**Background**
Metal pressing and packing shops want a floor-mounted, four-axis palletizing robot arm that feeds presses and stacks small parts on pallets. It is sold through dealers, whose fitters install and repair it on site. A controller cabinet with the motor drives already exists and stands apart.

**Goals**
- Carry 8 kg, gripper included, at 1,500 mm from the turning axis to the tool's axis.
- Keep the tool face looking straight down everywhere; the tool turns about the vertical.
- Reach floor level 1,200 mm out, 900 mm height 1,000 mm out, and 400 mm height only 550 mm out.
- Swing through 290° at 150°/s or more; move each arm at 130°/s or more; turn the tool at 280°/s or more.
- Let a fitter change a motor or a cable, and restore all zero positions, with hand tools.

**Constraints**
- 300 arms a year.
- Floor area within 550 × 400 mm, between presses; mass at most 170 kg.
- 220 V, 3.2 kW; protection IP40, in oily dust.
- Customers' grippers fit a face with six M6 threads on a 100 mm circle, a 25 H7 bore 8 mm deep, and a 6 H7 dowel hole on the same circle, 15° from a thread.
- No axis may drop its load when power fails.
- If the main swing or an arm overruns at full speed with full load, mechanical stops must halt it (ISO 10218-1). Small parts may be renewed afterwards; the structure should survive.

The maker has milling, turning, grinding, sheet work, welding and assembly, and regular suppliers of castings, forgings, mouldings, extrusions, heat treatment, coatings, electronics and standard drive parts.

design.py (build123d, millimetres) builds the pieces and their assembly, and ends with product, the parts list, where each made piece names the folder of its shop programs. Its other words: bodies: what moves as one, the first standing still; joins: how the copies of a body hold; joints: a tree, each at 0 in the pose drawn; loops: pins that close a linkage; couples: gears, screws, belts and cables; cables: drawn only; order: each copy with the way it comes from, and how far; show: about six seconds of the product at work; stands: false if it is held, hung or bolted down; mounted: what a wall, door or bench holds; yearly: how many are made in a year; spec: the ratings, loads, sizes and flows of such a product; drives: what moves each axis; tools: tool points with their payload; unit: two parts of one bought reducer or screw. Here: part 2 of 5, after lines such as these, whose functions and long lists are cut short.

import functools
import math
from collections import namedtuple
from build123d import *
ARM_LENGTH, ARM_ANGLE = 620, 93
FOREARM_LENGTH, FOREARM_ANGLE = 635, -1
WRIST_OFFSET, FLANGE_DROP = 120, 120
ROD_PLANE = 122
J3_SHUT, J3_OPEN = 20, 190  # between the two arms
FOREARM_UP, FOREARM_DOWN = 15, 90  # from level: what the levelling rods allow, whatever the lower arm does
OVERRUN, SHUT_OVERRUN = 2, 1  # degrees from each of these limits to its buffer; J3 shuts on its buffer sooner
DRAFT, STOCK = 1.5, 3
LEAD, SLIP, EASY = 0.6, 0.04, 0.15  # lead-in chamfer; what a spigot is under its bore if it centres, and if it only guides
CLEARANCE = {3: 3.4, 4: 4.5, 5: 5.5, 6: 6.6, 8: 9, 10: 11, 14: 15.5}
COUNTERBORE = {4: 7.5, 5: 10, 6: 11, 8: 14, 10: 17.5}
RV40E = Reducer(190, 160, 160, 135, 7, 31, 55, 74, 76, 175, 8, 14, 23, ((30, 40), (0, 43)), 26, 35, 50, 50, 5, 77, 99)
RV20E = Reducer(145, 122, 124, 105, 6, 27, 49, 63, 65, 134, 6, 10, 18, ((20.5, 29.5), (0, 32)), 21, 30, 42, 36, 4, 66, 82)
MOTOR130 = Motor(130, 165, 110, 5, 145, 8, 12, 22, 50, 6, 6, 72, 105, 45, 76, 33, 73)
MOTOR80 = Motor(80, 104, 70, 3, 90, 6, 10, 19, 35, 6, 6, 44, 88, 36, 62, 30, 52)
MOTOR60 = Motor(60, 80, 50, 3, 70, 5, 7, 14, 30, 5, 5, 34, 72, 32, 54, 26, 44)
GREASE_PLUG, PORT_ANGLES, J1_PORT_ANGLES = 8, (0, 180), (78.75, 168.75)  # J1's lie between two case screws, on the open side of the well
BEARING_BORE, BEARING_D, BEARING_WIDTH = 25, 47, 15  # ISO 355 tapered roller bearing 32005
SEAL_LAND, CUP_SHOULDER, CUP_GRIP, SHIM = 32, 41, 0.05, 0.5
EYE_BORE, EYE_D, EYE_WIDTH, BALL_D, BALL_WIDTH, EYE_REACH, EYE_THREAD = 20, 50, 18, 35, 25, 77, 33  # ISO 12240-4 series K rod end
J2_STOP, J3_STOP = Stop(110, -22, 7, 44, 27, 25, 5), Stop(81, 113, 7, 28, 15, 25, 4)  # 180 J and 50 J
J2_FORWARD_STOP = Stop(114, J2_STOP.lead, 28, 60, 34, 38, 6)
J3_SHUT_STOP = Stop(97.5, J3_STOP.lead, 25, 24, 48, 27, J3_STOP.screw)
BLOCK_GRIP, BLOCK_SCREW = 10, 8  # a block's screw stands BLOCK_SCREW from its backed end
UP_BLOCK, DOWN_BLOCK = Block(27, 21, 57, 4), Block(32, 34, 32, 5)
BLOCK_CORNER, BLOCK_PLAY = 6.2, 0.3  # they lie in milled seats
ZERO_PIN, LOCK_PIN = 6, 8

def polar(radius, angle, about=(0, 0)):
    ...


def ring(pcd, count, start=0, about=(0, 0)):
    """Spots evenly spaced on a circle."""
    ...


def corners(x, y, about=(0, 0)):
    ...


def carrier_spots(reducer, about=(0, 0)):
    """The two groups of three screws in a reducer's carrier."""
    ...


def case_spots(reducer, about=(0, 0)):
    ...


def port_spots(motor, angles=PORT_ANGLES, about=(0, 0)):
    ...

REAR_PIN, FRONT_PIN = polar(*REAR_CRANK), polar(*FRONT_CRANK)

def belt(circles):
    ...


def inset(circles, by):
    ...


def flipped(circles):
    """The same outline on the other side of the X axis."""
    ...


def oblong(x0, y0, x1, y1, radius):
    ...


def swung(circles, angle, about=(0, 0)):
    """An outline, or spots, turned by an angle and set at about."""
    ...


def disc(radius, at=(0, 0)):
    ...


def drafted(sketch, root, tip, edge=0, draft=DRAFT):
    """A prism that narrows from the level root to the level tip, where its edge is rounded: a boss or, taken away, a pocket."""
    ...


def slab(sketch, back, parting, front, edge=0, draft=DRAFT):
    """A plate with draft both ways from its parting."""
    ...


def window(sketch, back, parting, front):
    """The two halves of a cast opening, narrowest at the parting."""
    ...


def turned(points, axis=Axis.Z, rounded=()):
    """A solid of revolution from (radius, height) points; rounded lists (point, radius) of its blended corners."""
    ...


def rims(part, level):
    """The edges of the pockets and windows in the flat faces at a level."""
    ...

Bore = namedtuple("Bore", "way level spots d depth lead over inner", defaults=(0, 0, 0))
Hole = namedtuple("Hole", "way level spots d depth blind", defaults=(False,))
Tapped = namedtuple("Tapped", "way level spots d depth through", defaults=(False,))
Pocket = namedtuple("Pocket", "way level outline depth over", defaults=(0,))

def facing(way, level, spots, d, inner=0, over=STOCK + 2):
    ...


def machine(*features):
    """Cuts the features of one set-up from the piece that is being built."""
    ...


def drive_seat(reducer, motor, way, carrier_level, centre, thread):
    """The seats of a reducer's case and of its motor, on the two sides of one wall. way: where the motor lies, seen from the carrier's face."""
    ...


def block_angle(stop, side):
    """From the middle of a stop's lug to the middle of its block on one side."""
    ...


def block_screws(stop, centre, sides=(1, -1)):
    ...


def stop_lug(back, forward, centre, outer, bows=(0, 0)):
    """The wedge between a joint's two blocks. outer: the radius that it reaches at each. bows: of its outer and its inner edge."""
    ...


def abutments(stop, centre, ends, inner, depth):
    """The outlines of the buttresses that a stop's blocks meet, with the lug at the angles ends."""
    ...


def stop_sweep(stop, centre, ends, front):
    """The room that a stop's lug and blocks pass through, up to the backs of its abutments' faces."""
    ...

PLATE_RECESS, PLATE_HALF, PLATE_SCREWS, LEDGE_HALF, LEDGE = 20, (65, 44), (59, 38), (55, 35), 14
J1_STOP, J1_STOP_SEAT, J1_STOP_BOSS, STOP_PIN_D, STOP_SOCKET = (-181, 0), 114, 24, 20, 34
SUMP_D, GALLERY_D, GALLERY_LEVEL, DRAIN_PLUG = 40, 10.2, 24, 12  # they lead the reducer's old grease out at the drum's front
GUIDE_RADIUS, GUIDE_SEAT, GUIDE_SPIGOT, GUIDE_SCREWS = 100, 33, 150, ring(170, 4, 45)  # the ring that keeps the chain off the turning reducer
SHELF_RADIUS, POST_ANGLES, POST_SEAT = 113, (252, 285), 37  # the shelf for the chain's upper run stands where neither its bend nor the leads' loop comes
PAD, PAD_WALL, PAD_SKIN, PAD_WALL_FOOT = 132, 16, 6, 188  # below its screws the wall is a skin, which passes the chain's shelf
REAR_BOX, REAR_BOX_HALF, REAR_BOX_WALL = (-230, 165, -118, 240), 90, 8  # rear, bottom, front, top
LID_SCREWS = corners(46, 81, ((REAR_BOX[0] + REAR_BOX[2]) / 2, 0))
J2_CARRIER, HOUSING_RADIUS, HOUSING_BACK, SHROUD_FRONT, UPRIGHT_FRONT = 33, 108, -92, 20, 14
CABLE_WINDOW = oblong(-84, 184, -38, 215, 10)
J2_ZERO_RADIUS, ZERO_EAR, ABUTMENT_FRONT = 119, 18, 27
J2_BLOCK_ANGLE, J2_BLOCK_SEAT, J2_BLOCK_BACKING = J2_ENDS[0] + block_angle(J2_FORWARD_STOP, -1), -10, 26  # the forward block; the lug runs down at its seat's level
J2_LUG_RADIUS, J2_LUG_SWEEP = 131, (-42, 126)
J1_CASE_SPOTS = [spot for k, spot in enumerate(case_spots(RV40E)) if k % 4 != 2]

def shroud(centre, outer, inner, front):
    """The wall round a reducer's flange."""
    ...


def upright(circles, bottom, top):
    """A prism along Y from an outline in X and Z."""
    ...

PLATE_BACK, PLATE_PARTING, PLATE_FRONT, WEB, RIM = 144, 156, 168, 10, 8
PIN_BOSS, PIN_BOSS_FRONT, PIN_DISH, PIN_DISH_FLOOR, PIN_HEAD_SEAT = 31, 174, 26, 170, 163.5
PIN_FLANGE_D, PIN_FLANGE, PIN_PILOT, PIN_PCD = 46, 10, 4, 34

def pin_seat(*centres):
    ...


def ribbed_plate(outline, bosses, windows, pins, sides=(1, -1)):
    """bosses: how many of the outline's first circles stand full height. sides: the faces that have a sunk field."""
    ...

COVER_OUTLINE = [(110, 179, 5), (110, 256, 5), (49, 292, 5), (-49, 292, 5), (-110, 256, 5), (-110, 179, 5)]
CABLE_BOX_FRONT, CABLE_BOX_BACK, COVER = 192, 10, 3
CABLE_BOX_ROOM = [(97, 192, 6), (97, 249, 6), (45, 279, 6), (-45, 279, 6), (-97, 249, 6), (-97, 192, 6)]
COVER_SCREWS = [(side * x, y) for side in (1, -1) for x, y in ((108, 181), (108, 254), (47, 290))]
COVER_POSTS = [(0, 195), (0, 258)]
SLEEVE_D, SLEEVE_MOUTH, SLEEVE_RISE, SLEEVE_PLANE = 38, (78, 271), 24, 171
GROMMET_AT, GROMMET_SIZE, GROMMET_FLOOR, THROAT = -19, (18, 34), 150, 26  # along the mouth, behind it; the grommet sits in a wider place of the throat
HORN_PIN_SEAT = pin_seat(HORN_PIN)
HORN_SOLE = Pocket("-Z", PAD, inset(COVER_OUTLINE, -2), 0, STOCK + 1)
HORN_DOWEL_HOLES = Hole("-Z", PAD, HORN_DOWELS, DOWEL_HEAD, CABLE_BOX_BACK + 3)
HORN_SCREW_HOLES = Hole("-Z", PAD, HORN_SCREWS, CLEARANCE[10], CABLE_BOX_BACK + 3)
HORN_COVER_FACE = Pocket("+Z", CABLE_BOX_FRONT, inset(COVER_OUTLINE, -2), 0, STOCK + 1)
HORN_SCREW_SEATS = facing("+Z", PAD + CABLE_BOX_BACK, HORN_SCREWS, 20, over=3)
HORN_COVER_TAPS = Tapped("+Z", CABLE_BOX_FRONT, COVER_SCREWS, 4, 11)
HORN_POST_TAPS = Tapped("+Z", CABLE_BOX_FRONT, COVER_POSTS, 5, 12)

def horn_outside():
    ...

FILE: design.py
@functools.cache
def horn_core():
    """The cable box's room with its two posts, the window in its back, and the sleeve's mouth with the grommet's throat; and their prints."""
    along = lambda start, end, width, radius: belt(swung(oblong(start, -width / 2, end, width / 2, radius), SLEEVE_RISE, SLEEVE_MOUTH))
    (length, width), floor = GROMMET_SIZE, PAD + CABLE_BOX_BACK + 2
    with BuildPart() as core:
        add(slab(belt(CABLE_BOX_ROOM), floor, PLATE_PARTING, CABLE_BOX_FRONT + 25, 4))
        add([drafted(sketch, floor - 1, CABLE_BOX_FRONT + STOCK, draft=1.1) for sketch in (along(GROMMET_AT - 14, 40, SLEEVE_D + 19, 4), *[disc(7.5, spot) for spot in COVER_POSTS])], mode=Mode.SUBTRACT)
        add(drafted(belt(CABLE_WINDOW), PLATE_PARTING - 6, PAD - 22))
        add(slab(along(GROMMET_AT + 14, 55, SLEEVE_D + 4, 5), SLEEVE_PLANE - SLEEVE_D / 2 - 2, PLATE_PARTING, CABLE_BOX_FRONT + 18, 3))
        add(drafted(along(GROMMET_AT - 20, GROMMET_AT + 20, THROAT, 3), CABLE_BOX_FRONT + 16, SLEEVE_PLANE - THROAT / 2, 2, 1.1))
        add(drafted(along(GROMMET_AT - length / 2 - 1, GROMMET_AT + length / 2 + 1, width + 1, 3), CABLE_BOX_FRONT + 14, GROMMET_FLOOR, 1, 1.1))
    return core.part


def make_horn():
    with BuildPart() as horn:
        add(horn_outside())
        add(horn_core(), mode=Mode.SUBTRACT)
        machine(HORN_SOLE, HORN_DOWEL_HOLES, HORN_SCREW_HOLES, *HORN_PIN_SEAT)
        machine(HORN_COVER_FACE, HORN_SCREW_SEATS, HORN_COVER_TAPS, HORN_POST_TAPS)
    return horn.part


HUB_RADIUS, HUB_BACK, HUB_FRONT = 37, 120, 176
HUB_CUPS = (142, 153.5)  # the shoulders of the two bearings; spacer and shim hold the inner rings as far apart
CAP_D, CAP, CAP_PCD, CAP_SPIGOT = 67, 7, 56, 3.5
TRIANGLE_OUTLINE = [(0, 0, HUB_RADIUS, 310), (*FRONT_PIN, PIN_BOSS, 800), (*REAR_PIN, PIN_BOSS, 270)]
TRIANGLE_EYE = (-16, 89, 47)
TRIANGLE_WINDOWS = ([(-172, 117, 7), (-171, 103, 7, 320), (-78, 65, 6, 58), (-76, 119, 6, 820)],
                    [(39, 141, 5, 60), (58, 99, 5), (66, 99, 5, 330), (77, 115, 4, 40), (56, 147, 4)])
TRIANGLE_TIE_BOSSES = [(70, 150), (82, 129)]
CLIP_LUG, CLIP_LUG_END = oblong(-117, 129, -98, 143.5, 4), 100  # carries the sleeve's clip behind the plate

TRIANGLE_PIN_SEATS = pin_seat(REAR_PIN, FRONT_PIN)
TRIANGLE_BACK_FACE = facing("-Z", HUB_BACK, [(0, 0)], 2 * HUB_RADIUS + 4, 30)
TRIANGLE_BACK_SEAT = Bore("-Z", HUB_BACK, [(0, 0)], BEARING_D - CUP_GRIP, HUB_CUPS[0] - HUB_BACK, LEAD)
TRIANGLE_SHOULDER = Bore("-Z", HUB_CUPS[0], [(0, 0)], CUP_SHOULDER, HUB_CUPS[1] - HUB_CUPS[0])
TRIANGLE_FRONT_FACE = facing("+Z", HUB_FRONT, [(0, 0)], 2 * HUB_RADIUS + 4, 30)
TRIANGLE_FRONT_SEAT = Bore("+Z", HUB_FRONT, [(0, 0)], BEARING_D - CUP_GRIP, HUB_FRONT - HUB_CUPS[1], LEAD)
TRIANGLE_CAP_TAPS = Tapped("+Z", HUB_FRONT, ring(CAP_PCD, 3, 90), 4, 11)
TRIANGLE_CLIP_SEAT = facing("+Y", 141, [(-107.5, 112)], 30)
TRIANGLE_CLIP_TAP = Tapped("+Y", TRIANGLE_CLIP_SEAT.level, TRIANGLE_CLIP_SEAT.spots, 5, 12, True)
TRIANGLE_TIE_TAPS = Tapped("+Z", PLATE_FRONT, TRIANGLE_TIE_BOSSES, 5, 10)


@functools.cache
def triangle_casting():
    """Its back is flat and full, to bear what the wrist's stops pass along the rods"""
    with BuildPart() as triangle:
        add(ribbed_plate(TRIANGLE_OUTLINE, 3, [disc(TRIANGLE_EYE[2], TRIANGLE_EYE[:2]), *[belt(w) for w in TRIANGLE_WINDOWS]], [REAR_PIN, FRONT_PIN], [1]))
        add(slab(disc(HUB_RADIUS - 0.8), HUB_BACK - STOCK, PLATE_PARTING, HUB_FRONT + STOCK, 1.5))
        add(window(disc(CUP_SHOULDER / 2 - STOCK + 1), HUB_BACK - STOCK, PLATE_PARTING, HUB_FRONT + STOCK), mode=Mode.SUBTRACT)
        add([drafted(disc(7.5, spot), PLATE_PARTING + WEB / 2 - 1, PLATE_FRONT, 1.5) for spot in TRIANGLE_TIE_BOSSES])
        fillet(triangle.edges(Select.NEW).filter_by_position(Axis.Z, 0, PLATE_PARTING + WEB / 2 + 0.1), 2)
        add(drafted(belt(CLIP_LUG), PLATE_PARTING - WEB / 2 + 1, CLIP_LUG_END, 2, 1.1))
    return triangle.part


def make_triangle():
    with BuildPart() as triangle:
        add(triangle_casting())
        machine(TRIANGLE_BACK_FACE, TRIANGLE_BACK_SEAT, TRIANGLE_SHOULDER, *TRIANGLE_PIN_SEATS)
        machine(TRIANGLE_FRONT_FACE, TRIANGLE_FRONT_SEAT, TRIANGLE_CAP_TAPS, TRIANGLE_TIE_TAPS)
        machine(TRIANGLE_CLIP_SEAT, TRIANGLE_CLIP_TAP)
    return triangle.part


# ================================================================ lower arm (origin on the J2 axis, X toward the elbow)
ARM_TOP = (ARM_LENGTH, 0)
ARM_OUTLINE = [(0, 0, 101, 3300), (*ARM_TOP, 84, 3300)]
ARM_SEAT, ARM_BACK, ARM_PARTING, ARM_FRONT, ARM_WALL = 28, 30, 60, 90, 6
HUB_DISH, HUB_DISH_FLOOR, TOP_DISH, TOP_DISH_FLOOR = 89, 68, 74, 70
ARM_POCKET, ARM_POCKET_FLOOR = [(112, 60.5, 21), (526, 54.5, 16, 3310)], 72
ARM_HOLLOW, ARM_PRINTS = [(150, 57.5, 18.5), (522, 53.5, 15.5, 3310)], [(165, 57), (325, 53), (485, 53)]  # each side of the slot is a closed box, against twisting
ARM_SLOT = [(138, 0, 30), (502, 0, 30)]
BRIDGES, BRIDGE_HALF = (243, 397), 11
LOAD_PLATE = [(-34, 36, 11.5), (34, 36, 11.5, -54.5)]
LOAD_PLATE_SEAT, LOAD_PLATE_THICKNESS = 65, 4
J3_CARRIER, STUB_FLANGE_D, STUB_SEAT = 32, 98, 56
J3_ZERO_RADIUS, J3_ZERO_ANGLE = 93, -38  # in the forearm's root
J2_LUG_TIP, J3_LUG_TIP = J2_BLOCK_SEAT + 3, ARM_BACK - J3_SHUT_STOP.height
J3_LUG_RADII = [stop.radius + stop.width / 2 for stop in (J3_SHUT_STOP, J3_STOP)]

ARM_HUB_FACE = facing("-Z", ARM_SEAT, [(0, 0)], 2 * HUB_DISH + 4, RV40E.carrier_d - 12)
ARM_TOP_FACE = facing("-Z", ARM_SEAT, [ARM_TOP], 2 * TOP_DISH, RV20E.carrier_d - 12)
ARM_HUB_PILOT = Bore("-Z", ARM_SEAT, [(0, 0)], RV40E.carrier_d, RV40E.pilot, LEAD)
ARM_TOP_PILOT = Bore("-Z", ARM_SEAT, [ARM_TOP], RV20E.carrier_d, RV20E.pilot, LEAD)
ARM_HUB_HOLES = Hole("-Z", J2_CARRIER, carrier_spots(RV40E), CLEARANCE[14], HUB_DISH_FLOOR - J2_CARRIER)
ARM_TOP_HOLES = Hole("-Z", J3_CARRIER, carrier_spots(RV20E, ARM_TOP), CLEARANCE[10], ARM_PARTING + 1 - J3_CARRIER)
ARM_BLOCK_TAPS = [Tapped("-Z", ARM_BACK, spots, stop.screw, 12)
                  for stop, spots in ((J2_STOP, block_screws(J2_STOP, (0, 0), [1])), (J3_STOP, block_screws(J3_SHUT_STOP, ARM_TOP, [1]) + block_screws(J3_STOP, ARM_TOP, [-1])))]
ARM_ZERO_HOLES = [Hole("-Z", level, [spot], LOCK_PIN, 14, True)
                  for level, spot in ((J2_LUG_TIP, polar(J2_ZERO_RADIUS, J2_STOP.lead)), (ARM_BACK, polar(J3_ZERO_RADIUS, J3_ZERO_ANGLE + FOREARM_ANGLE - ARM_ANGLE, ARM_TOP)))]
ARM_PLATE_SEATS = [Pocket("+Z", HUB_DISH_FLOOR, inset(outline, -0.5), HUB_DISH_FLOOR - LOAD_PLATE_SEAT, 1) for outline in (LOAD_PLATE, flipped(LOAD_PLATE))]
ARM_STUB_PILOT = Bore("+Z", TOP_DISH_FLOOR, [ARM_TOP], STUB_FLANGE_D, TOP_DISH_FLOOR - STUB_SEAT, LEAD)
ARM_GREASE_PORT = Tapped("-Z", J2_CARRIER, [(0, 0)], DRAIN_PLUG, HUB_DISH_FLOOR - J2_CARRIER, True)


@functools.cache
def lower_arm_outside():
    with BuildPart() as arm:
        add(slab(belt(ARM_OUTLINE), ARM_BACK, ARM_PARTING, ARM_FRONT, 2.5))
        # dished hubs, the two channels in the face and the long slot between them
        add(drafted(disc(HUB_DISH), ARM_FRONT + 1, HUB_DISH_FLOOR, 6, 5), mode=Mode.SUBTRACT)
        add(drafted(disc(TOP_DISH, ARM_TOP), ARM_FRONT + 1, TOP_DISH_FLOOR, 5, 5), mode=Mode.SUBTRACT)
        add([drafted(belt(side), ARM_FRONT + 1, ARM_POCKET_FLOOR, 7, 3) for side in (ARM_POCKET, flipped(ARM_POCKET))], mode=Mode.SUBTRACT)
        add(window(belt(ARM_SLOT), ARM_BACK - 1, ARM_PARTING, ARM_FRONT + 1), mode=Mode.SUBTRACT)
        fillet(rims(arm.part, ARM_FRONT) + rims(arm.part, ARM_BACK), 2.5)
        # two bridges across the slot, each with an eye-shaped dimple
        for x in BRIDGES:
            add(slab(belt([(x + 19, 30, 5), (x - 19, 30, 5, -72), (x - 19, -30, 5), (x + 19, -30, 5, -72)]), ARM_PARTING - BRIDGE_HALF, ARM_PARTING, ARM_PARTING + BRIDGE_HALF, 3))
            eye = belt([(x, -19, 6, -30), (x, 19, 6, -30)])
            add([drafted(eye, ARM_PARTING + side * (BRIDGE_HALF + 1), ARM_PARTING + side * (BRIDGE_HALF - 4), 2.5, 10) for side in (1, -1)], mode=Mode.SUBTRACT)
        # raised seats for the carriers, the lugs of the two stops, and the recess for the stub shaft
        for centre, radius, reducer in (((0, 0), HUB_DISH, RV40E), (ARM_TOP, TOP_DISH - 4, RV20E)):
            add(drafted(disc(radius, centre), ARM_BACK + 1, ARM_SEAT - STOCK, 1, 10))
            add(drafted(disc(reducer.carrier_d / 2 - STOCK, centre), ARM_SEAT - STOCK - 1, ARM_SEAT + reducer.pilot - STOCK, 2), mode=Mode.SUBTRACT)
        add(drafted(belt(stop_lug(J2_STOP, J2_FORWARD_STOP, (0, 0), [J2_LUG_RADIUS - 1] * 2, (-2 * J2_LUG_RADIUS, RV40E.flange_d / 2))), ARM_PARTING, J2_LUG_TIP, 1, 1.1))
        add(drafted(belt(stop_lug(J3_SHUT_STOP, J3_STOP, ARM_TOP, J3_LUG_RADII, (0, RV20E.flange_d / 2))), ARM_PARTING, J3_LUG_TIP, 1, 1.1))
        add(drafted(belt([(*spot, 7) for spot in ARM_BLOCK_TAPS[1].spots]), ARM_PARTING, ARM_BACK, draft=1.1))
        add(drafted(disc(STUB_FLANGE_D / 2 - STOCK, ARM_TOP), TOP_DISH_FLOOR + 1, ARM_PARTING + 1, 2), mode=Mode.SUBTRACT)
    return arm.part


@functools.cache
def lower_arm_core(side):
    """The inside of one of the two boxes, which stands on three prints through the arm's back."""
    with BuildPart() as core:
        add(slab(belt(ARM_HOLLOW if side > 0 else flipped(ARM_HOLLOW)), ARM_BACK + ARM_WALL, ARM_PARTING, ARM_POCKET_FLOOR - ARM_WALL, 4))
        add([drafted(disc(11, (x, side * y)), ARM_BACK + ARM_WALL + 2, ARM_BACK - 20, draft=3) for x, y in ARM_PRINTS])
    return core.part


def make_lower_arm():
    with BuildPart() as arm:
        add(lower_arm_outside())
        add([lower_arm_core(side) for side in (1, -1)], mode=Mode.SUBTRACT)
        machine(ARM_HUB_FACE, ARM_TOP_FACE, ARM_HUB_PILOT, ARM_TOP_PILOT, ARM_HUB_HOLES, ARM_TOP_HOLES, *ARM_BLOCK_TAPS, *ARM_ZERO_HOLES, ARM_GREASE_PORT)
        machine(*ARM_PLATE_SEATS, ARM_STUB_PILOT)
    return arm.part


# ================================================================ forearm (origin on the J3 axis, X toward the wrist)
FOREARM_TIP = (FOREARM_LENGTH, 0)
ROOT_RADIUS, ROOT_BACK, TIP_RADIUS, TIP_HALF = 86, -72, 34, 36
FOREARM_FRONT, FOREARM_BACK, FOREARM_WEB = 24, -32, (1, -7)  # the web's two faces
FOREARM_OUTLINE = [(0, 0, ROOT_RADIUS - 2, 1500), (*FOREARM_TIP, TIP_RADIUS - 0.5, -5600)]
FOREARM_UPPER_POCKET = [(74, 68, 7, 92), (89, 45, 7, 5600), (588, 8, 7, 40), (592, 24, 7, -5600)]
FOREARM_LOWER_POCKET = [(97, 24, 7, 92), (90, -44, 7, 1510), (586, -14.5, 6, -5600)]
FOREARM_SLOT = [(104, 18, 8), (102, -24, 8, 1000), (356, 7.5, 5, -5600)]
FOREARM_EYES, FOREARM_EYE = [(101, 58), (577, 19)], 10
FOREARM_CLIP_SPOTS, BRACKET_SPOTS = [(170, 36), (250, 33)], [(384, 6), (408, 6)]
BOW_POST, BOW_PLANE = (350, 53), -73  # the clips at both ends of the wrist's cable bow stand out beyond all that moves there
BOW_FALL, BOW_RISE = 30, 15  # the bow's slope from the forearm's clip, and into the wrist's
ROOT_CLIP_RADIUS, ROOT_CLIP_ANGLE = 77, 210  # holds the J3 motor's cables, and stays behind the elbow with the forearm straight down
J3_ENDS = (180 - J3_OPEN - OVERRUN + J3_STOP.lead, 180 - J3_SHUT + SHUT_OVERRUN + J3_STOP.lead)  # where the arm's lug stands as each block touches
# The bay that J3's wide block runs into, and the buttress that it meets, about that block's face as it touches: X away from the elbow, Y into the buttress.
SHUT_ANGLE = J3_ENDS[1] + block_angle(J3_SHUT_STOP, 1)
SHUT_FACE = swung([(J3_SHUT_STOP.radius, J3_SHUT_STOP.length / 2)], SHUT_ANGLE)[0]
SHUT_BAY, SHUT_BUTTRESS = oblong(-30, -40, 30, 4, 3), [(-19.5, 3, 3), (22, 3, 3), (-1.5, 20, 3), (-19.5, 20, 3)]
# The upper stop, as it lies in the wrist when it touches: the block hangs under a lip, in a notch of the forearm's tip, and the notch ends in the nose that strikes it.
UP_ANGLE, UP_FACE, NOTCH_HUB, NOTCH_FLOOR, NOTCH_CORNER = FOREARM_UP + OVERRUN, (33.5, -16), 21, 21, 8.5
NOSE = [(22, -15, 2), (8, -30, 5), (31, -25, 4), (39.5, -15, 2)]
NOTCH = [*swung([(28.6, UP_FACE[1] + NOTCH_CORNER, NOTCH_CORNER), (50, UP_FACE[1] + NOTCH_CORNER, NOTCH_CORNER)], -UP_ANGLE),
         (34, 40, NOTCH_CORNER), (-40, 48, NOTCH_CORNER), (-35, 26, -4), (-22.5, 19.5, NOTCH_CORNER), (0, 0, -NOTCH_HUB)]
# The lower stop: its block lies in a cradle on the forearm's far side, and strikes an anvil on the edge of the wrist's far cheek. X runs along the anvil's face, Y away from it.
ANVIL_SLOPE, DOWN_FACE, DOWN_BLOCK_SEAT, CRADLE_WALL, CRADLE_BACK = 45, (67, 22), -TIP_HALF, 5, 26
DOWN_ANGLE = ANVIL_SLOPE + FOREARM_DOWN + OVERRUN
CRADLE_FOOT = oblong(526, -22, 564, -2, 2)  # squares the cradle to the lower rib, so that no thin wedge of sand stands between them


def beside_down_block(margin, front, back, radius):
    """An oblong in the forearm, margin wider than the lower stop's block; front and back count from the block's backed end."""
    half, end = DOWN_BLOCK.width / 2 + margin, DOWN_FACE[1] + DOWN_BLOCK.length
    return swung(oblong(DOWN_FACE[0] - half, end - front, DOWN_FACE[0] + half, end + back, radius), DOWN_ANGLE, FOREARM_TIP)


DOWN_BLOCK_SCREW = swung([(DOWN_FACE[0], DOWN_FACE[1] + DOWN_BLOCK.length - BLOCK_SCREW)], DOWN_ANGLE, FOREARM_TIP)

J3_SEAT = drive_seat(RV20E, MOTOR80, "-Z", J3_CARRIER, (0, 0), 15)
FOREARM_TIP_FACES = [facing(way, level, [FOREARM_TIP], 2 * TIP_RADIUS + 4) for way, level in (("+Z", TIP_HALF), ("-Z", -TIP_HALF))]
FOREARM_PIN_BORE = Bore("+Z", TIP_HALF, [FOREARM_TIP], BEARING_BORE, 2 * TIP_HALF + STOCK, LEAD)
FOREARM_CLIP_SEATS = facing("-Z", FOREARM_BACK - 1, FOREARM_CLIP_SPOTS + BRACKET_SPOTS, 20)
FOREARM_CLIP_TAPS = Tapped("-Z", FOREARM_BACK - 1, FOREARM_CLIP_SPOTS + BRACKET_SPOTS, 5, 12)
ROOT_CLIP_SEAT = facing("-Z", ROOT_BACK - 1, [polar(ROOT_CLIP_RADIUS, ROOT_CLIP_ANGLE)], 20)
ROOT_CLIP_TAP = Tapped("-Z", ROOT_CLIP_SEAT.level, ROOT_CLIP_SEAT.spots, 5, 12)
FOREARM_ZERO_HOLE = Hole("+Z", ABUTMENT_FRONT, [polar(J3_ZERO_RADIUS, J3_ZERO_ANGLE)], LOCK_PIN, ABUTMENT_FRONT - FOREARM_BACK)
FOREARM_POST_SEAT = facing("-Z", BOW_PLANE, [BOW_POST], 20)
FOREARM_POST_TAP = Tapped("-Z", BOW_PLANE, [BOW_POST], 5, 12)
FOREARM_NOTCH = Pocket("-Z", -TIP_HALF, swung(NOTCH, 0, FOREARM_TIP), TIP_HALF + NOTCH_FLOOR, STOCK)
FOREARM_CRADLE = Pocket("-Z", DOWN_BLOCK_SEAT - DOWN_BLOCK.height, beside_down_block(BLOCK_PLAY, DOWN_BLOCK.length - 4, 0, BLOCK_CORNER + BLOCK_PLAY), DOWN_BLOCK.height, 1)
FOREARM_BLOCK_TAP = Tapped("-Z", DOWN_BLOCK_SEAT, DOWN_BLOCK_SCREW, DOWN_BLOCK.screw, 12)
FOREARM_SET_SCREW = Tapped("-Y", -TIP_RADIUS - 3.5, [FOREARM_TIP], 8, TIP_RADIUS - 3, True)

@functools.cache
def forearm_outside():
    with BuildPart() as forearm:
        # three ribs on a web, with the long slot and two eyes
        add(slab(belt(FOREARM_OUTLINE), FOREARM_BACK, 0, FOREARM_FRONT, 2.5))
        for outline in (FOREARM_UPPER_POCKET, FOREARM_LOWER_POCKET):
            add([drafted(belt(outline), root, floor, 2.5) for root, floor in zip((FOREARM_FRONT + 1, FOREARM_BACK - 1), FOREARM_WEB)], mode=Mode.SUBTRACT)
        fillet(rims(forearm.part, FOREARM_FRONT) + rims(forearm.part, FOREARM_BACK), 2)
        for sketch in (belt(FOREARM_SLOT), *[disc(FOREARM_EYE, spot) for spot in FOREARM_EYES]):
            add(window(sketch, FOREARM_WEB[1] - 3, 0, FOREARM_WEB[0] + 3), mode=Mode.SUBTRACT)
        # the root takes the elbow's reducer and motor, and has the abutments of the J3 stop
        flange = RV20E.flange_d / 2 + 2.5
        add(drafted(disc(ROOT_RADIUS - 1.5), FOREARM_FRONT + 1, 0, draft=0.01), mode=Mode.SUBTRACT)
        add(drafted(disc(ROOT_RADIUS), 0, ROOT_BACK, 3))
        add(shroud((0, 0), ROOT_RADIUS, flange, FOREARM_FRONT + 0.5))
        add(stop_sweep(J3_STOP, (0, 0), J3_ENDS, FOREARM_FRONT + 1), mode=Mode.SUBTRACT)
        add(drafted(belt(swung(SHUT_BAY, SHUT_ANGLE, SHUT_FACE)), ABUTMENT_FRONT, 0), mode=Mode.SUBTRACT)
        for outline, front in ((abutments(J3_STOP, (0, 0), J3_ENDS, flange, 18)[0], FOREARM_FRONT + 1), (swung(SHUT_BUTTRESS, SHUT_ANGLE, SHUT_FACE), ABUTMENT_FRONT)):
            add(slab(belt(outline), -FOREARM_FRONT, 0, front, 2, 1.1))
        add(drafted(disc(ROOT_RADIUS - 11), ROOT_BACK - 1, J3_SEAT.motor_face.level - STOCK, 5), mode=Mode.SUBTRACT)
        # the tip takes the wrist pin, and has the nose and the cradle of its two stops; bosses for the clips and the bracket
        add(slab(disc(TIP_RADIUS + 0.5, FOREARM_TIP), -TIP_HALF - STOCK, 0, TIP_HALF + STOCK, 1.5))
        add(slab(belt(swung(NOSE, -UP_ANGLE, FOREARM_TIP)), 0.5 - TIP_HALF, 0, NOTCH_FLOOR - 1, 1.5, 1.1))
        add(drafted(belt(beside_down_block(CRADLE_WALL, 16, CRADLE_BACK, 8)), FOREARM_WEB[1] + 2, DOWN_BLOCK_SEAT - 1.5, 1, 1.1))
        add(drafted(belt(beside_down_block(CRADLE_WALL - 1, 7, CRADLE_BACK - 1, 7)), DOWN_BLOCK_SEAT, FOREARM_CRADLE.level, 2, 1.1))
        add(drafted(belt(CRADLE_FOOT), FOREARM_WEB[1] + 2, FOREARM_BACK + 3, 1))
        add(drafted(disc(8.5, BOW_POST), FOREARM_WEB[1] + 2, BOW_PLANE - STOCK, 1, 1.1))
        for radius, spots in ((8, FOREARM_CLIP_SPOTS), (10, BRACKET_SPOTS)):
            add([drafted(disc(radius, spot), FOREARM_WEB[1] + 2, FOREARM_CLIP_SEATS.level - STOCK, 1) for spot in spots])
        add(drafted(disc(7.5, ROOT_CLIP_SEAT.spots[0]), J3_SEAT.motor_face.level, ROOT_CLIP_SEAT.level - STOCK, 1))
    return forearm.part


@functools.cache
def elbow_core():
    """The room for the J3 reducer's flange and spigot."""
    flange, spigot = RV20E.flange_d / 2 + 2, RV20E.spigot_d / 2 - STOCK
    seat, floor = J3_SEAT.case_face.level + STOCK, J3_CARRIER - RV20E.floor + STOCK
    return turned([(0, floor), (spigot - 0.5, floor), (spigot, seat), (flange - 0.4, seat), (flange, 0), (flange - 1.2, 45), (0, 45)], rounded=[((spigot, floor), 2), ((flange, seat), 3)])


def make_forearm():
    with BuildPart() as forearm:
        add(forearm_outside())
        add(elbow_core(), mode=Mode.SUBTRACT)
        machine(*J3_SEAT, *FOREARM_TIP_FACES, FOREARM_PIN_BORE, FOREARM_ZERO_HOLE, FOREARM_CLIP_SEATS, FOREARM_CLIP_TAPS, ROOT_CLIP_SEAT, ROOT_CLIP_TAP, FOREARM_SET_SCREW)
        machine(FOREARM_POST_SEAT, FOREARM_POST_TAP, FOREARM_NOTCH, FOREARM_CRADLE, FOREARM_BLOCK_TAP)
    return forearm.part


# ================================================================ wrist housing (origin on the wrist pivot)
J4_AXIS = (WRIST_OFFSET, 0)
CAGE_RADIUS, CAGE_WALL, CAGE_TOP, CAGE_FLOOR, CAGE_SEAT = 74, 8, 159, -5, -36
EAR_RADIUS, EAR_OUTER, EAR_INNER = 35, 66, 40
CAGE_PLAN = [(*J4_AXIS, CAGE_RADIUS), (-80, 36, 14), (-80, -36, 14)]
CAGE_PROFILE = [(0, 0, EAR_RADIUS), (200, -29, 6), (200, CAGE_TOP - 6, 6), (91, CAGE_TOP - 8, 8, 160)]
FAR_PROFILE = [*CAGE_PROFILE[:3], (108.5, CAGE_TOP - 30, 30, 160)]  # the far cheek has no rod boss, and a round shoulder
CAGE_SIDE, CAGE_SLANT = 112, 48  # where the near side's window stands; the angle of the two slanted ones from the front
CAGE_WINDOW = [(0, 105, 13, 300), (-18, 21, 10), (18, 21, 10, 300)]
PLUG_WINDOW = [(WRIST_OFFSET, 132, 14.5), (WRIST_OFFSET - 16, 21, 10), (WRIST_OFFSET + 10, 21, 10)]  # on the far side: both J4 plugs draw straight out through it
CAGE_SLANT_WINDOW = [(7, 131, 10, -30), (-7, 131, 10, -700), (0, 26, 9.5, -700)]
CAGE_DIMPLE, CAGE_TIE_HOLE = [(CAGE_SIDE, 6, 3), (CAGE_SIDE, -13, 10)], (CAGE_SIDE, 126)
ROD_BOSS, ROD_BOSS_BACK, ROD_BOSS_FRONT, SPACER_SPIGOT = 24, 54, 80, 5
ROD_WALL, ROD_WALL_LEAN = [(20, 85), (130, 60), (150, 60)], 0.15  # the near cheek's inner face in Y and Z over the pivot, and how it leans in toward the front
J4_CARRIER = CAGE_SEAT - RV20E.flange_to
# A bridge joins the cheeks. It carries the lip of the upper stop and backs the anvil of the lower one.
UP_BLOCK_SEAT, UP_BLOCK_MIDDLE = UP_FACE[1] + UP_BLOCK.length, NOTCH_FLOOR - 2 - UP_BLOCK.height / 2
BRIDGE = [(50, -8, 2), (64, -8, 2), (64, 26, 2), (54, 26, 2), (50, 17, 2)]
LIP = [(25, UP_BLOCK_SEAT - STOCK + 2, 2), (60, UP_BLOCK_SEAT - STOCK + 2, 2), (60, 26, 2), (50, 26, 2), (35, 28, -7), (27, 17.5, 4)]
ANVIL = [*swung([(DOWN_FACE[0] + side * 16, DOWN_FACE[1] - 2, 2) for side in (1, -1)], ANVIL_SLOPE), (22, 38, 4), (43, 36, -4), (52, 22, 2), (60, 22, 2), (54, 68, 4)]
ANVIL_INNER, ANVIL_OUTER, CHEEK_CLIP_SPOT = -38, -69, (23, 39)
ZERO_BOSS, ZERO_PLATE_SEAT, J4_ZERO = (WRIST_OFFSET, -11), 75, -95  # on the far side
ZERO_PLATE_SCREWS, ZERO_PLATE_DOWELS, ZERO_DOWEL, ZERO_DOWEL_LENGTH = ring(14, 2, 0, ZERO_BOSS), ring(40, 2, 0, ZERO_BOSS), 4, 12

J4_SEAT = drive_seat(RV20E, MOTOR60, "+Y", J4_CARRIER, J4_AXIS, 15)
J4_SEAT = J4_SEAT._replace(case_face=J4_SEAT.case_face._replace(d=2 * CAGE_RADIUS + 2, over=8))
CAGE_EAR_FACES = [facing(way, level, [(0, 0)], 2 * EAR_RADIUS, 30) for way, level in (("+Z", EAR_OUTER), ("-Z", -EAR_OUTER))]
CAGE_BEARING_SEATS = [Bore(way, level, [(0, 0)], BEARING_D, EAR_OUTER - EAR_INNER + 1, LEAD) for way, level in (("+Z", EAR_OUTER), ("-Z", -EAR_OUTER))]
CAGE_CAP_TAPS = [Tapped(way, level, ring(CAP_PCD, 3, 90), 4, 11) for way, level in (("+Z", EAR_OUTER), ("-Z", -EAR_OUTER))]
CAGE_ROD_FACE = facing("+Z", ROD_BOSS_FRONT, [FRONT_PIN], 2 * ROD_BOSS + 4)
CAGE_ROD_PILOT = Bore("+Z", ROD_BOSS_FRONT, [FRONT_PIN], EYE_BORE, SPACER_SPIGOT + 1, LEAD)
CAGE_ROD_TAP = Tapped("+Z", ROD_BOSS_FRONT - SPACER_SPIGOT - 1, [FRONT_PIN], 10, ROD_BOSS_FRONT - SPACER_SPIGOT - 1 - ROD_BOSS_BACK, True)
CAGE_TIE = Hole("+Z", CAGE_RADIUS, [CAGE_TIE_HOLE], 4, CAGE_WALL + 2)
CAGE_ZERO_FACE = Pocket("-Z", -ZERO_PLATE_SEAT, [(*spot, 12) for spot in ZERO_PLATE_DOWELS], 0, STOCK + 1)
CAGE_ZERO_DOWELS = Hole("-Z", -ZERO_PLATE_SEAT, ZERO_PLATE_DOWELS, ZERO_DOWEL, 10, True)
CAGE_ZERO_TAPS = Tapped("-Z", -ZERO_PLATE_SEAT, ZERO_PLATE_SCREWS, 4, 9)
CAGE_CLIP_SEAT = facing("-Z", BOW_PLANE, [CHEEK_CLIP_SPOT], 20)
CAGE_CLIP_TAP = Tapped("-Z", BOW_PLANE, [CHEEK_CLIP_SPOT], 5, 12)
CAGE_BLOCK_SEAT = Pocket("-Y", UP_BLOCK_SEAT - STOCK, oblong(14, UP_BLOCK_MIDDLE - UP_BLOCK.height / 2 - BLOCK_PLAY, UP_FACE[0] + UP_BLOCK.width / 2 + BLOCK_PLAY, NOTCH_FLOOR + 6,
                                                             BLOCK_CORNER + BLOCK_PLAY), STOCK, 1)
UP_BLOCK_SCREWS, UP_BLOCK_GRIP = [(0, -16), (0, 16)], 5
CAGE_BLOCK_TAPS = Tapped("-Y", UP_BLOCK_SEAT, [(UP_FACE[0], UP_BLOCK_MIDDLE + z) for _, z in UP_BLOCK_SCREWS], UP_BLOCK.screw, 12, True)


@functools.cache
def wrist_outside():
    with BuildPart() as cage:
        add([drafted(belt(profile), 0, side * (CAGE_RADIUS + 2), draft=1.1) for profile, side in ((CAGE_PROFILE, 1), (FAR_PROFILE, -1))])
        add(upright(CAGE_PLAN, CAGE_SEAT - 10, CAGE_TOP + 10), mode=Mode.INTERSECT)
        add(turned([(0, CAGE_SEAT - STOCK - 2.5), (CAGE_RADIUS - 0.5, CAGE_SEAT - STOCK), (CAGE_RADIUS - 0.5, CAGE_SEAT + 6), (0, CAGE_SEAT + 6)], Axis.Y).moved(Pos(WRIST_OFFSET, 0, 0)))
        add([drafted(disc(EAR_RADIUS - 1.4), side * 50, side * (EAR_OUTER + STOCK), 1) for side in (1, -1)])
        add(drafted(disc(ROD_BOSS, FRONT_PIN), ROD_BOSS_BACK, ROD_BOSS_FRONT + STOCK, 1.5))
        add(drafted(belt(CAGE_DIMPLE), CAGE_RADIUS + 1, CAGE_RADIUS - 3, 1, 10), mode=Mode.SUBTRACT)
        add(drafted(belt([(*spot, 8) for spot in ZERO_PLATE_DOWELS]), 8 - CAGE_RADIUS, -ZERO_PLATE_SEAT - STOCK, 1))
        add(drafted(belt(ANVIL), ANVIL_INNER - 14, ANVIL_OUTER, 1, 1.1))
        extrude(Pos(0, 0, ANVIL_INNER) * belt(ANVIL), amount=14, dir=(0, 0, -1))
        add(drafted(disc(8, CHEEK_CLIP_SPOT), ANVIL_OUTER + 8, BOW_PLANE - STOCK, 1))
    return cage.part


def rod_wall():
    """The near cheek thickens inward toward the rod's boss, to bear a blow on either stop"""
    with BuildPart() as wall:
        with BuildSketch(Plane.YZ):
            Polygon(*ROD_WALL, (ROD_WALL[-1][0], 2 * CAGE_RADIUS), (ROD_WALL[0][0], 2 * CAGE_RADIUS), align=None)
        extrude(amount=WRIST_OFFSET + CAGE_RADIUS, dir=(1, 0, -ROD_WALL_LEAN))
        with Locations((WRIST_OFFSET, 0, 0)):
            Cylinder(ROD_BOSS_BACK, 3 * CAGE_TOP, rotation=(90, 0, 0), mode=Mode.SUBTRACT)
    return wall.part


@functools.cache
def wrist_core():
    """The cage's inside, its windows and the reducer's room, with their prints."""
    floor_from = WRIST_OFFSET - CAGE_RADIUS
    with BuildPart() as core:
        add(slab(belt([(-45, -50, 12), (floor_from - 10, -50, 10), (floor_from + 6, CAGE_FLOOR - 6, -6), (200, CAGE_FLOOR + 6, 6), (200, 200, 12), (60, 200, 12), (-45, 40, 12)]), -70, 0, 70, draft=1.1))
        add(upright(inset(CAGE_PLAN, CAGE_WALL), -70, 220), mode=Mode.INTERSECT)
        add([drafted(disc(EAR_RADIUS - 2), side * 62, side * EAR_INNER, 2) for side in (1, -1)], mode=Mode.SUBTRACT)
        add(drafted(disc(ROD_BOSS, FRONT_PIN), ROD_BOSS_BACK, ROD_BOSS_FRONT, 0), mode=Mode.SUBTRACT)
        extrude(belt(BRIDGE), amount=CAGE_RADIUS, both=True, mode=Mode.SUBTRACT)
        for outline, front in ((LIP, NOTCH_FLOOR - 2), (ANVIL, ANVIL_INNER)):
            extrude(Pos(0, 0, front) * belt(outline), amount=CAGE_RADIUS + front, dir=(0, 0, -1), mode=Mode.SUBTRACT)
        add(rod_wall(), mode=Mode.SUBTRACT)
        pad, spigot, roof = J4_SEAT.motor_face.level + STOCK, RV20E.spigot_d / 2 - STOCK, J4_CARRIER + RV20E.floor - STOCK
        add(turned([(0, CAGE_FLOOR - 2), (53, CAGE_FLOOR - 2), (49, pad), (0, pad)], Axis.Y).moved(Pos(WRIST_OFFSET, 0, 0)), mode=Mode.SUBTRACT)
        add(turned([(0, CAGE_SEAT - 36), (spigot, CAGE_SEAT - 33), (spigot, roof), (14, roof), (14, pad + 2), (0, pad + 2)], Axis.Y, [((spigot, roof), 2)]).moved(Pos(WRIST_OFFSET, 0, 0)))
        add([drafted(sketch, 0, reach, draft=1.1) for sketch, reach in ((Pos(CAGE_SIDE, 0) * belt(CAGE_WINDOW), 92), (belt(PLUG_WINDOW), -92))])
        add(slab(disc(BEARING_D / 2 - STOCK + 1), -88, 0, 88, draft=1.1))
        with BuildPart():
            for outline, angle in ((CAGE_WINDOW, 0), (CAGE_SLANT_WINDOW, CAGE_SLANT), (CAGE_SLANT_WINDOW, -CAGE_SLANT)):
                add(drafted(belt(outline), CAGE_RADIUS + 2, ROD_BOSS_BACK - 6).moved(Pos(WRIST_OFFSET, 0, 0) * Rot(0, 90 + angle, 0)))
            add(upright(CAGE_PLAN, CAGE_SEAT - 10, CAGE_TOP + 10), mode=Mode.INTERSECT)
    return core.part


def make_wrist_housing():
    with BuildPart() as cage:
        add(wrist_outside())
        add(wrist_core(), mode=Mode.SUBTRACT)
        machine(*J4_SEAT, *CAGE_EAR_FACES, *CAGE_BEARING_SEATS, *CAGE_CAP_TAPS)
        machine(CAGE_ROD_FACE, CAGE_ROD_PILOT, CAGE_ROD_TAP, CAGE_TIE, CAGE_ZERO_FACE, CAGE_ZERO_TAPS, CAGE_ZERO_DOWELS)
        machine(CAGE_CLIP_SEAT, CAGE_CLIP_TAP, CAGE_BLOCK_SEAT, CAGE_BLOCK_TAPS)
    return cage.part


# ================================================================ turned pieces (axis along Z)
EDGE = 0.5  # chamfer on turned ends
RUN = 0.02  # what a journal is under the bore of its bearing or ball

ADAPTER_SEAT = drive_seat(RV40E, MOTOR130, "+Z", -RV40E.flange_to, (0, 0), 18)
ADAPTER_SEAT = ADAPTER_SEAT._replace(ports=ADAPTER_SEAT.ports._replace(spots=port_spots(MOTOR130, J1_PORT_ANGLES)))
ADAPTER = RV40E.motor_face - RV40E.flange_to
ADAPTER_CASE_TAPS = ADAPTER_SEAT.case_taps._replace(spots=[spot for spot in case_spots(RV40E) if spot not in J1_CASE_SPOTS])
ADAPTER_HOLES = Hole("+Z", ADAPTER, J1_CASE_SPOTS, CLEARANCE[8], ADAPTER)


def make_j1_adapter():
    with BuildPart() as adapter:
        Cylinder((RV40E.flange_d - EASY) / 2, ADAPTER, align=(Align.CENTER, Align.CENTER, Align.MIN))
        chamfer(adapter.edges().filter_by(GeomType.CIRCLE), LEAD)
        machine(ADAPTER_SEAT.case_bore, ADAPTER_CASE_TAPS)
        machine(ADAPTER_SEAT.motor_pilot, ADAPTER_SEAT.seal_seat, ADAPTER_SEAT.gear_way, ADAPTER_SEAT.motor_taps, ADAPTER_SEAT.ports, ADAPTER_HOLES)
    return adapter.part


STUB_FLANGE, STUB_D, STUB_HEAD_SEAT, NUT_D, NUT = 16, 44, 5.5, 38, 7
STUB_LAND = HUB_BACK - 3 - STUB_SEAT
STUB_SHOULDER = HUB_CUPS[0] - BEARING_WIDTH - STUB_SEAT
STUB_NUT = HUB_CUPS[1] + BEARING_WIDTH - STUB_SEAT
STUB_RELIEF, STUB_END = (22.6, STUB_NUT - 4, STUB_NUT - 1), STUB_NUT + NUT + 1.5  # relief: diameter, from, to
STUB_COUNTERBORES = Bore("+Z", STUB_FLANGE, carrier_spots(RV20E), COUNTERBORE[10], STUB_FLANGE - STUB_HEAD_SEAT, over=1)
STUB_HOLES = Hole("+Z", STUB_HEAD_SEAT, carrier_spots(RV20E), CLEARANCE[10], STUB_HEAD_SEAT)
STUB_JACKS = Tapped("-Z", 0, ring(84, 2), 6, STUB_FLANGE, True)
STUB_HOLLOW = Bore("-Z", 0, [(0, 0)], 35, 48)
STUB_PROFILE = [((STUB_FLANGE_D - SLIP) / 2 - LEAD, 0), ((STUB_FLANGE_D - SLIP) / 2, LEAD), ((STUB_FLANGE_D - SLIP) / 2, STUB_FLANGE - EDGE), ((STUB_FLANGE_D - SLIP) / 2 - EDGE, STUB_FLANGE),
                (STUB_D / 2 + 1, STUB_FLANGE), (STUB_D / 2, STUB_FLANGE + 1), (STUB_D / 2, STUB_LAND - 6), (SEAL_LAND / 2, STUB_LAND), (SEAL_LAND / 2, STUB_SHOULDER - 1), (SEAL_LAND / 2 - EDGE, STUB_SHOULDER),
                ((BEARING_BORE - RUN) / 2, STUB_SHOULDER), ((BEARING_BORE - RUN) / 2, STUB_RELIEF[1]), (STUB_RELIEF[0] / 2, STUB_RELIEF[1]), (STUB_RELIEF[0] / 2, STUB_RELIEF[2]),
                ((BEARING_BORE - RUN) / 2, STUB_RELIEF[2]), ((BEARING_BORE - RUN) / 2, STUB_END - 1.2), ((BEARING_BORE - RUN) / 2 - 1.2, STUB_END)]


def make_stub_shaft():
    with BuildPart() as shaft:
        add(turned([(0, 0), *STUB_PROFILE, (0, STUB_END)]))
        machine(STUB_HOLLOW, STUB_COUNTERBORES, STUB_HOLES, STUB_JACKS)
    return shaft.part


WRIST_CUP = EAR_OUTER - CAP_SPIGOT - SHIM  # the outer faces of the wrist's bearings
WRIST_PIN_LENGTH, WRIST_PIN_BORE, PIN_CHAMFER = 2 * WRIST_CUP, 15, 1
SPACER, SPACER_BORE = WRIST_CUP - BEARING_WIDTH - TIP_HALF, BEARING_BORE + 0.1


def make_wrist_pin():
    with BuildPart() as pin:
        Cylinder((BEARING_BORE - RUN) / 2, WRIST_PIN_LENGTH)
        chamfer(pin.edges().filter_by(GeomType.CIRCLE), PIN_CHAMFER)
        Cylinder(WRIST_PIN_BORE / 2, WRIST_PIN_LENGTH, mode=Mode.SUBTRACT)
    return pin.part


def make_bearing_spacer():
    with BuildPart() as spacer:
        Cylinder(SEAL_LAND / 2, SPACER, align=(Align.CENTER, Align.CENTER, Align.MIN))
        Cylinder(SPACER_BORE / 2, SPACER, align=(Align.CENTER, Align.CENTER, Align.MIN), mode=Mode.SUBTRACT)
        chamfer(spacer.edges().filter_by(GeomType.CIRCLE), EDGE)
    return spacer.part


CAP_ROOM_D, CAP_ROOM, CAP_HEAD_SEAT = 40, 2, 2.8
CAP_COUNTERBORES = Bore("+Z", CAP, ring(CAP_PCD, 3, 90), COUNTERBORE[4], CAP - CAP_HEAD_SEAT)
CAP_HOLES = Hole("+Z", CAP_HEAD_SEAT, ring(CAP_PCD, 3, 90), CLEARANCE[4], CAP_HEAD_SEAT)
CAP_PROFILE = [((BEARING_D - EASY) / 2 - EDGE, -CAP_SPIGOT), ((BEARING_D - EASY) / 2, EDGE - CAP_SPIGOT), ((BEARING_D - EASY) / 2, 0), (CAP_D / 2, 0), (CAP_D / 2, CAP - EDGE), (CAP_D / 2 - EDGE, CAP)]


def make_pivot_cap():
    with BuildPart() as cap:
        add(turned([(0, CAP_ROOM), (CAP_ROOM_D / 2, CAP_ROOM), (CAP_ROOM_D / 2, -CAP_SPIGOT), *CAP_PROFILE, (0, CAP)]))
        machine(CAP_COUNTERBORES, CAP_HOLES)
    return cap.part


BALL_SEAT_D, BALL_NIP = 25, 0.3  # a journal ends this far inside its ball, so that the washer grips the ball
PIN_SEAT = PLATE_BACK + PIN_PILOT
PIN_SHOULDER = PIN_SEAT - ROD_PLANE - BALL_WIDTH / 2
PIN_END = PIN_SHOULDER + BALL_WIDTH - BALL_NIP
PIN_TAPS = Tapped("-Z", 0, ring(PIN_PCD, 3, 90), 6, PIN_FLANGE, True)
PIN_END_TAP = Tapped("+Z", PIN_END, [(0, 0)], 10, 19)


def journal(shoulder):
    """The end of a pin that carries a rod end's ball."""
    end = shoulder + BALL_WIDTH - BALL_NIP
    return [(BALL_SEAT_D / 2, shoulder), ((EYE_BORE - RUN) / 2, shoulder), ((EYE_BORE - RUN) / 2, end - 1), ((EYE_BORE - RUN) / 2 - 1, end)]


PIN_PROFILE = [((PIN_FLANGE_D - SLIP) / 2 - LEAD, 0), ((PIN_FLANGE_D - SLIP) / 2, LEAD), ((PIN_FLANGE_D - SLIP) / 2, PIN_FLANGE - EDGE), ((PIN_FLANGE_D - SLIP) / 2 - EDGE, PIN_FLANGE),
               (BALL_SEAT_D / 2, PIN_FLANGE), *journal(PIN_SHOULDER)]


def make_rod_pin():
    with BuildPart() as pin:
        add(turned([(0, 0), *PIN_PROFILE, (0, PIN_END)]))
        machine(PIN_TAPS, PIN_END_TAP)
    return pin.part


SPACER_PIN_D, SPACER_PIN_SHOULDER = 38, ROD_PLANE - BALL_WIDTH / 2 - ROD_BOSS_FRONT
SPACER_PIN_PROFILE = [((EYE_BORE - SLIP) / 2 - LEAD, -SPACER_SPIGOT), ((EYE_BORE - SLIP) / 2, LEAD - SPACER_SPIGOT), ((EYE_BORE - SLIP) / 2, 0), (SPACER_PIN_D / 2, 0),
                      (SPACER_PIN_D / 2, 10), (BALL_SEAT_D / 2, SPACER_PIN_SHOULDER - 6), *journal(SPACER_PIN_SHOULDER)]


def make_spacer_pin():
    with BuildPart() as pin:
        add(turned([(CLEARANCE[10] / 2, -SPACER_SPIGOT), *SPACER_PIN_PROFILE, (CLEARANCE[10] / 2, SPACER_PIN_PROFILE[-1][1])]))
    return pin.part


ROD_D, ROD_BORE, ROD_THREAD, ROD_GRIP, ROD_CHAMFER, LOCKNUT = 20, 14, 42, 25, 1.2, 10  # tube 20 x 3, which buckles at 30 kN; M20 x 1.5, right hand at the foot and left hand at the head
ROD_START = EYE_REACH - ROD_GRIP
ROD_TOMMY_HOLE = Hole("+Y", ROD_D / 2, [(0, ROD_THREAD + 20)], 5, ROD_D)  # a bar through it turns the rod to level the flange
REAR_ROD_LENGTH, UPPER_ROD_LENGTH = ARM_LENGTH - 2 * ROD_START, FOREARM_LENGTH - 2 * ROD_START


def rod(length):
    with BuildPart() as tube:
        Cylinder(ROD_D / 2, length, align=(Align.CENTER, Align.CENTER, Align.MIN))
        chamfer(tube.edges().filter_by(GeomType.CIRCLE), ROD_CHAMFER)
        Cylinder(ROD_BORE / 2, length, align=(Align.CENTER, Align.CENTER, Align.MIN), mode=Mode.SUBTRACT)
        machine(ROD_TOMMY_HOLE)
    return tube.part


def make_rear_rod():
    return rod(REAR_ROD_LENGTH)


def make_upper_rod():
    return rod(UPPER_ROD_LENGTH)


FLANGE_D, FLANGE_EDGE, FLANGE_HEAD_SEAT = 120, 1, -15
FLANGE_FACE = -FLANGE_DROP - J4_CARRIER
TOOL_PCD, TOOL_BORE, TOOL_DOWEL, TOOL_DOWEL_ANGLE = 100, 25, 6, 15
FLANGE_PILOT = Bore("+Z", RV20E.pilot, [(0, 0)], RV20E.carrier_d, RV20E.pilot, LEAD)
FLANGE_CENTRING = Bore("-Z", FLANGE_FACE, [(0, 0)], TOOL_BORE, 8, LEAD)
FLANGE_RELIEF = Bore("-Z", FLANGE_FACE, [(0, 0)], 89, FLANGE_HEAD_SEAT - FLANGE_FACE, inner=35)
FLANGE_HOLES = Hole("-Z", FLANGE_HEAD_SEAT, carrier_spots(RV20E), CLEARANCE[10], -FLANGE_HEAD_SEAT)
FLANGE_TAPS = Tapped("-Z", FLANGE_FACE, ring(TOOL_PCD, 6, TOOL_DOWEL_ANGLE), 6, 13)
FLANGE_DOWEL = Hole("-Z", FLANGE_FACE, [(TOOL_PCD / 2, 0)], TOOL_DOWEL, 10, True)
FLANGE_ZERO_HOLE = Hole("+Y", FLANGE_D / 2, [(0, J4_ZERO - J4_CARRIER)], ZERO_PIN, 10, True)


def make_tool_flange():
    with BuildPart() as flange:
        with Locations((0, 0, FLANGE_FACE)):
            Cylinder(FLANGE_D / 2, RV20E.pilot - FLANGE_FACE, align=(Align.CENTER, Align.CENTER, Align.MIN))
        chamfer(flange.edges().filter_by(GeomType.CIRCLE), FLANGE_EDGE)
        machine(FLANGE_PILOT, FLANGE_CENTRING, FLANGE_RELIEF)
        machine(FLANGE_HOLES, FLANGE_TAPS, FLANGE_DOWEL, FLANGE_ZERO_HOLE)
    return flange.part


STOP_PIN_HEIGHT, STOP_PIN_GRIP, STOP_COLLAR, STOP_SLEEVE_D = 49, 0.02, (25, 2), 42  # collar: diameter, height
STOP_PIN_PROFILE = [((STOP_PIN_D + STOP_PIN_GRIP) / 2 - PIN_CHAMFER, -STOP_SOCKET), ((STOP_PIN_D + STOP_PIN_GRIP) / 2, PIN_CHAMFER - STOP_SOCKET), ((STOP_PIN_D + STOP_PIN_GRIP) / 2, 0),
                    (STOP_COLLAR[0] / 2, 0), (STOP_COLLAR[0] / 2, STOP_COLLAR[1]), (STOP_PIN_D / 2, STOP_COLLAR[1]), (STOP_PIN_D / 2, STOP_PIN_HEIGHT - PIN_CHAMFER), (STOP_PIN_D / 2 - PIN_CHAMFER, STOP_PIN_HEIGHT)]


def make_stop_pin():
    """The J1 stop. Its sleeve takes a slow overrun. At full speed and load the soft pin bends over by 20 mm at about 14 kN, which takes the arm's 280 J, and is renewed."""
    with BuildPart() as pin:
        add(turned([(0, -STOP_SOCKET), *STOP_PIN_PROFILE, (0, STOP_PIN_HEIGHT)]))
    return pin.part


# ================================================================ sheet pieces (underside on z = 0)
LID, CONNECTOR_PLATE, BRACKET, BEND_RADIUS = 2, 4, 2.5, 2.5
GASKET, GASKET_SQUEEZED = 2, 1.4
LID_OUTLINE = oblong(REAR_BOX[0] + 1, -REAR_BOX_HALF, REAR_BOX[2] - 1, REAR_BOX_HALF, 4)
LOAD_PLATE_HOLES = [spot for spot in carrier_spots(RV40E) if spot[1] > 0]
PLATE_OUTLINE = oblong(-PLATE_HALF[0], -PLATE_HALF[1], *PLATE_HALF, 6)
Socket = namedtuple("Socket", "spot flange screws shell_d barrel_d hole")
POWER_SOCKET, SIGNAL_SOCKET = Socket((-25, 0), 63.5, 24.6, 57, 52.4, 53), Socket((34, 11), 44.5, 17.5, 38, 35, 36)  # MIL-DTL-5015 sizes 36 and 24
BASE_SOCKETS, SOCKET_FLANGE = (POWER_SOCKET, SIGNAL_SOCKET), 3
AIR_INLET, BULKHEAD_HOLE, EARTH_SPOT = (32, -22.5), 16.5, (10, -26)
PLATE_SOCKET_TAPS = Tapped("+Z", CONNECTOR_PLATE, [spot for s in BASE_SOCKETS for spot in corners(s.screws, s.screws, s.spot)], 4, CONNECTOR_PLATE, True)
PLATE_EARTH_TAP = Tapped("+Z", CONNECTOR_PLATE, [EARTH_SPOT], 4, CONNECTOR_PLATE, True)
LOAD_PLATE_CUT = (LOAD_PLATE, [(LOAD_PLATE_HOLES, CLEARANCE[14])])  # an outline, and its holes as (spots, diameter)
SIDE_COVER_CUT = (COVER_OUTLINE, [(COVER_SCREWS, CLEARANCE[4]), (COVER_POSTS, CLEARANCE[5])])
LID_CUT = (LID_OUTLINE, [(LID_SCREWS, CLEARANCE[4])])
CONNECTOR_PLATE_CUT = (PLATE_OUTLINE, [(corners(*PLATE_SCREWS), CLEARANCE[4]), *[([s.spot], s.hole) for s in BASE_SOCKETS], ([AIR_INLET], BULKHEAD_HOLE)])
ZERO_PLATE_CUT = ([*[(*spot, 8) for spot in ZERO_PLATE_DOWELS], (WRIST_OFFSET, J4_ZERO, 9)], [(ZERO_PLATE_SCREWS, CLEARANCE[4])])
ZERO_PLATE_HOLE, ZERO_PLATE_DOWEL_HOLES = Hole("+Z", COVER, [(WRIST_OFFSET, J4_ZERO)], ZERO_PIN, COVER), Hole("+Z", COVER, ZERO_PLATE_DOWELS, ZERO_DOWEL, COVER)


def blank(outline, holes):
    with BuildSketch() as sketch:
        add(belt(outline))
        for spots, d in holes:
            with Locations(*spots):
                Circle(d / 2, mode=Mode.SUBTRACT)
    return sketch.sketch


def make_load_plate():
    with BuildPart() as plate:
        extrude(blank(*LOAD_PLATE_CUT), amount=LOAD_PLATE_THICKNESS, dir=(0, 0, 1))
    return plate.part


def make_side_cover():
    with BuildPart() as cover:
        extrude(blank(*SIDE_COVER_CUT), amount=COVER, dir=(0, 0, 1))
    return cover.part


def make_lid():
    with BuildPart() as lid:
        extrude(blank(*LID_CUT), amount=LID, dir=(0, 0, 1))
    return lid.part


def make_lid_gasket():
    with BuildPart() as gasket:
        extrude(blank(*LID_CUT), amount=GASKET, dir=(0, 0, 1))
    return gasket.part


def make_zero_plate():
    """Hangs on a dowel and a diamond pin behind the J4 reducer, and brings the wrist's half of the J4 zero down to the tool flange."""
    with BuildPart() as plate:
        extrude(blank(*ZERO_PLATE_CUT), amount=COVER, dir=(0, 0, 1))
        machine(ZERO_PLATE_HOLE, ZERO_PLATE_DOWEL_HOLES)
    return plate.part


def make_connector_plate():
    with BuildPart() as plate:
        extrude(blank(*CONNECTOR_PLATE_CUT), amount=CONNECTOR_PLATE, dir=(0, 0, 1))
        machine(PLATE_SOCKET_TAPS, PLATE_EARTH_TAP)
    return plate.part


GUIDE, GUIDE_BEND, GUIDE_HEIGHT, GUIDE_BORE = 2, 4, 93, GUIDE_SPIGOT + 0.5
GUIDE_HOLES = Hole("+Z", GUIDE, GUIDE_SCREWS, CLEARANCE[5], GUIDE)


def make_chain_guide():
    """Stands still round the J1 reducer: the inner wall of the chain's trough, up to the foot of the turret's well."""
    inner = GUIDE_RADIUS - GUIDE
    with BuildPart() as guide:
        add(turned([(GUIDE_BORE / 2, 0), (GUIDE_RADIUS, 0), (GUIDE_RADIUS, GUIDE_HEIGHT), (inner, GUIDE_HEIGHT), (inner, GUIDE), (GUIDE_BORE / 2, GUIDE)],
                   rounded=[((GUIDE_RADIUS, 0), GUIDE_BEND + GUIDE), ((inner, GUIDE), GUIDE_BEND)]))
        machine(GUIDE_HOLES)
    return guide.part

SHELF, SHELF_WIDTH, SHELF_ENDS, SHELF_RAMP, SHELF_NOSE, POST_LENGTH = 6, 20, (156, 296), 20, 2, 140
SHELF_INNER, SHELF_OUTER = SHELF_RADIUS - SHELF_WIDTH / 2, SHELF_RADIUS + SHELF_WIDTH / 2
SHELF_OUTLINE = [*swung([(SHELF_INNER + 3, 3, 3), (SHELF_OUTER - 3, 3, 3, -SHELF_OUTER)], SHELF_ENDS[0]), *swung([(SHELF_OUTER - 3, -3, 3), (SHELF_INNER + 3, -3, 3, SHELF_INNER)], SHELF_ENDS[1])]
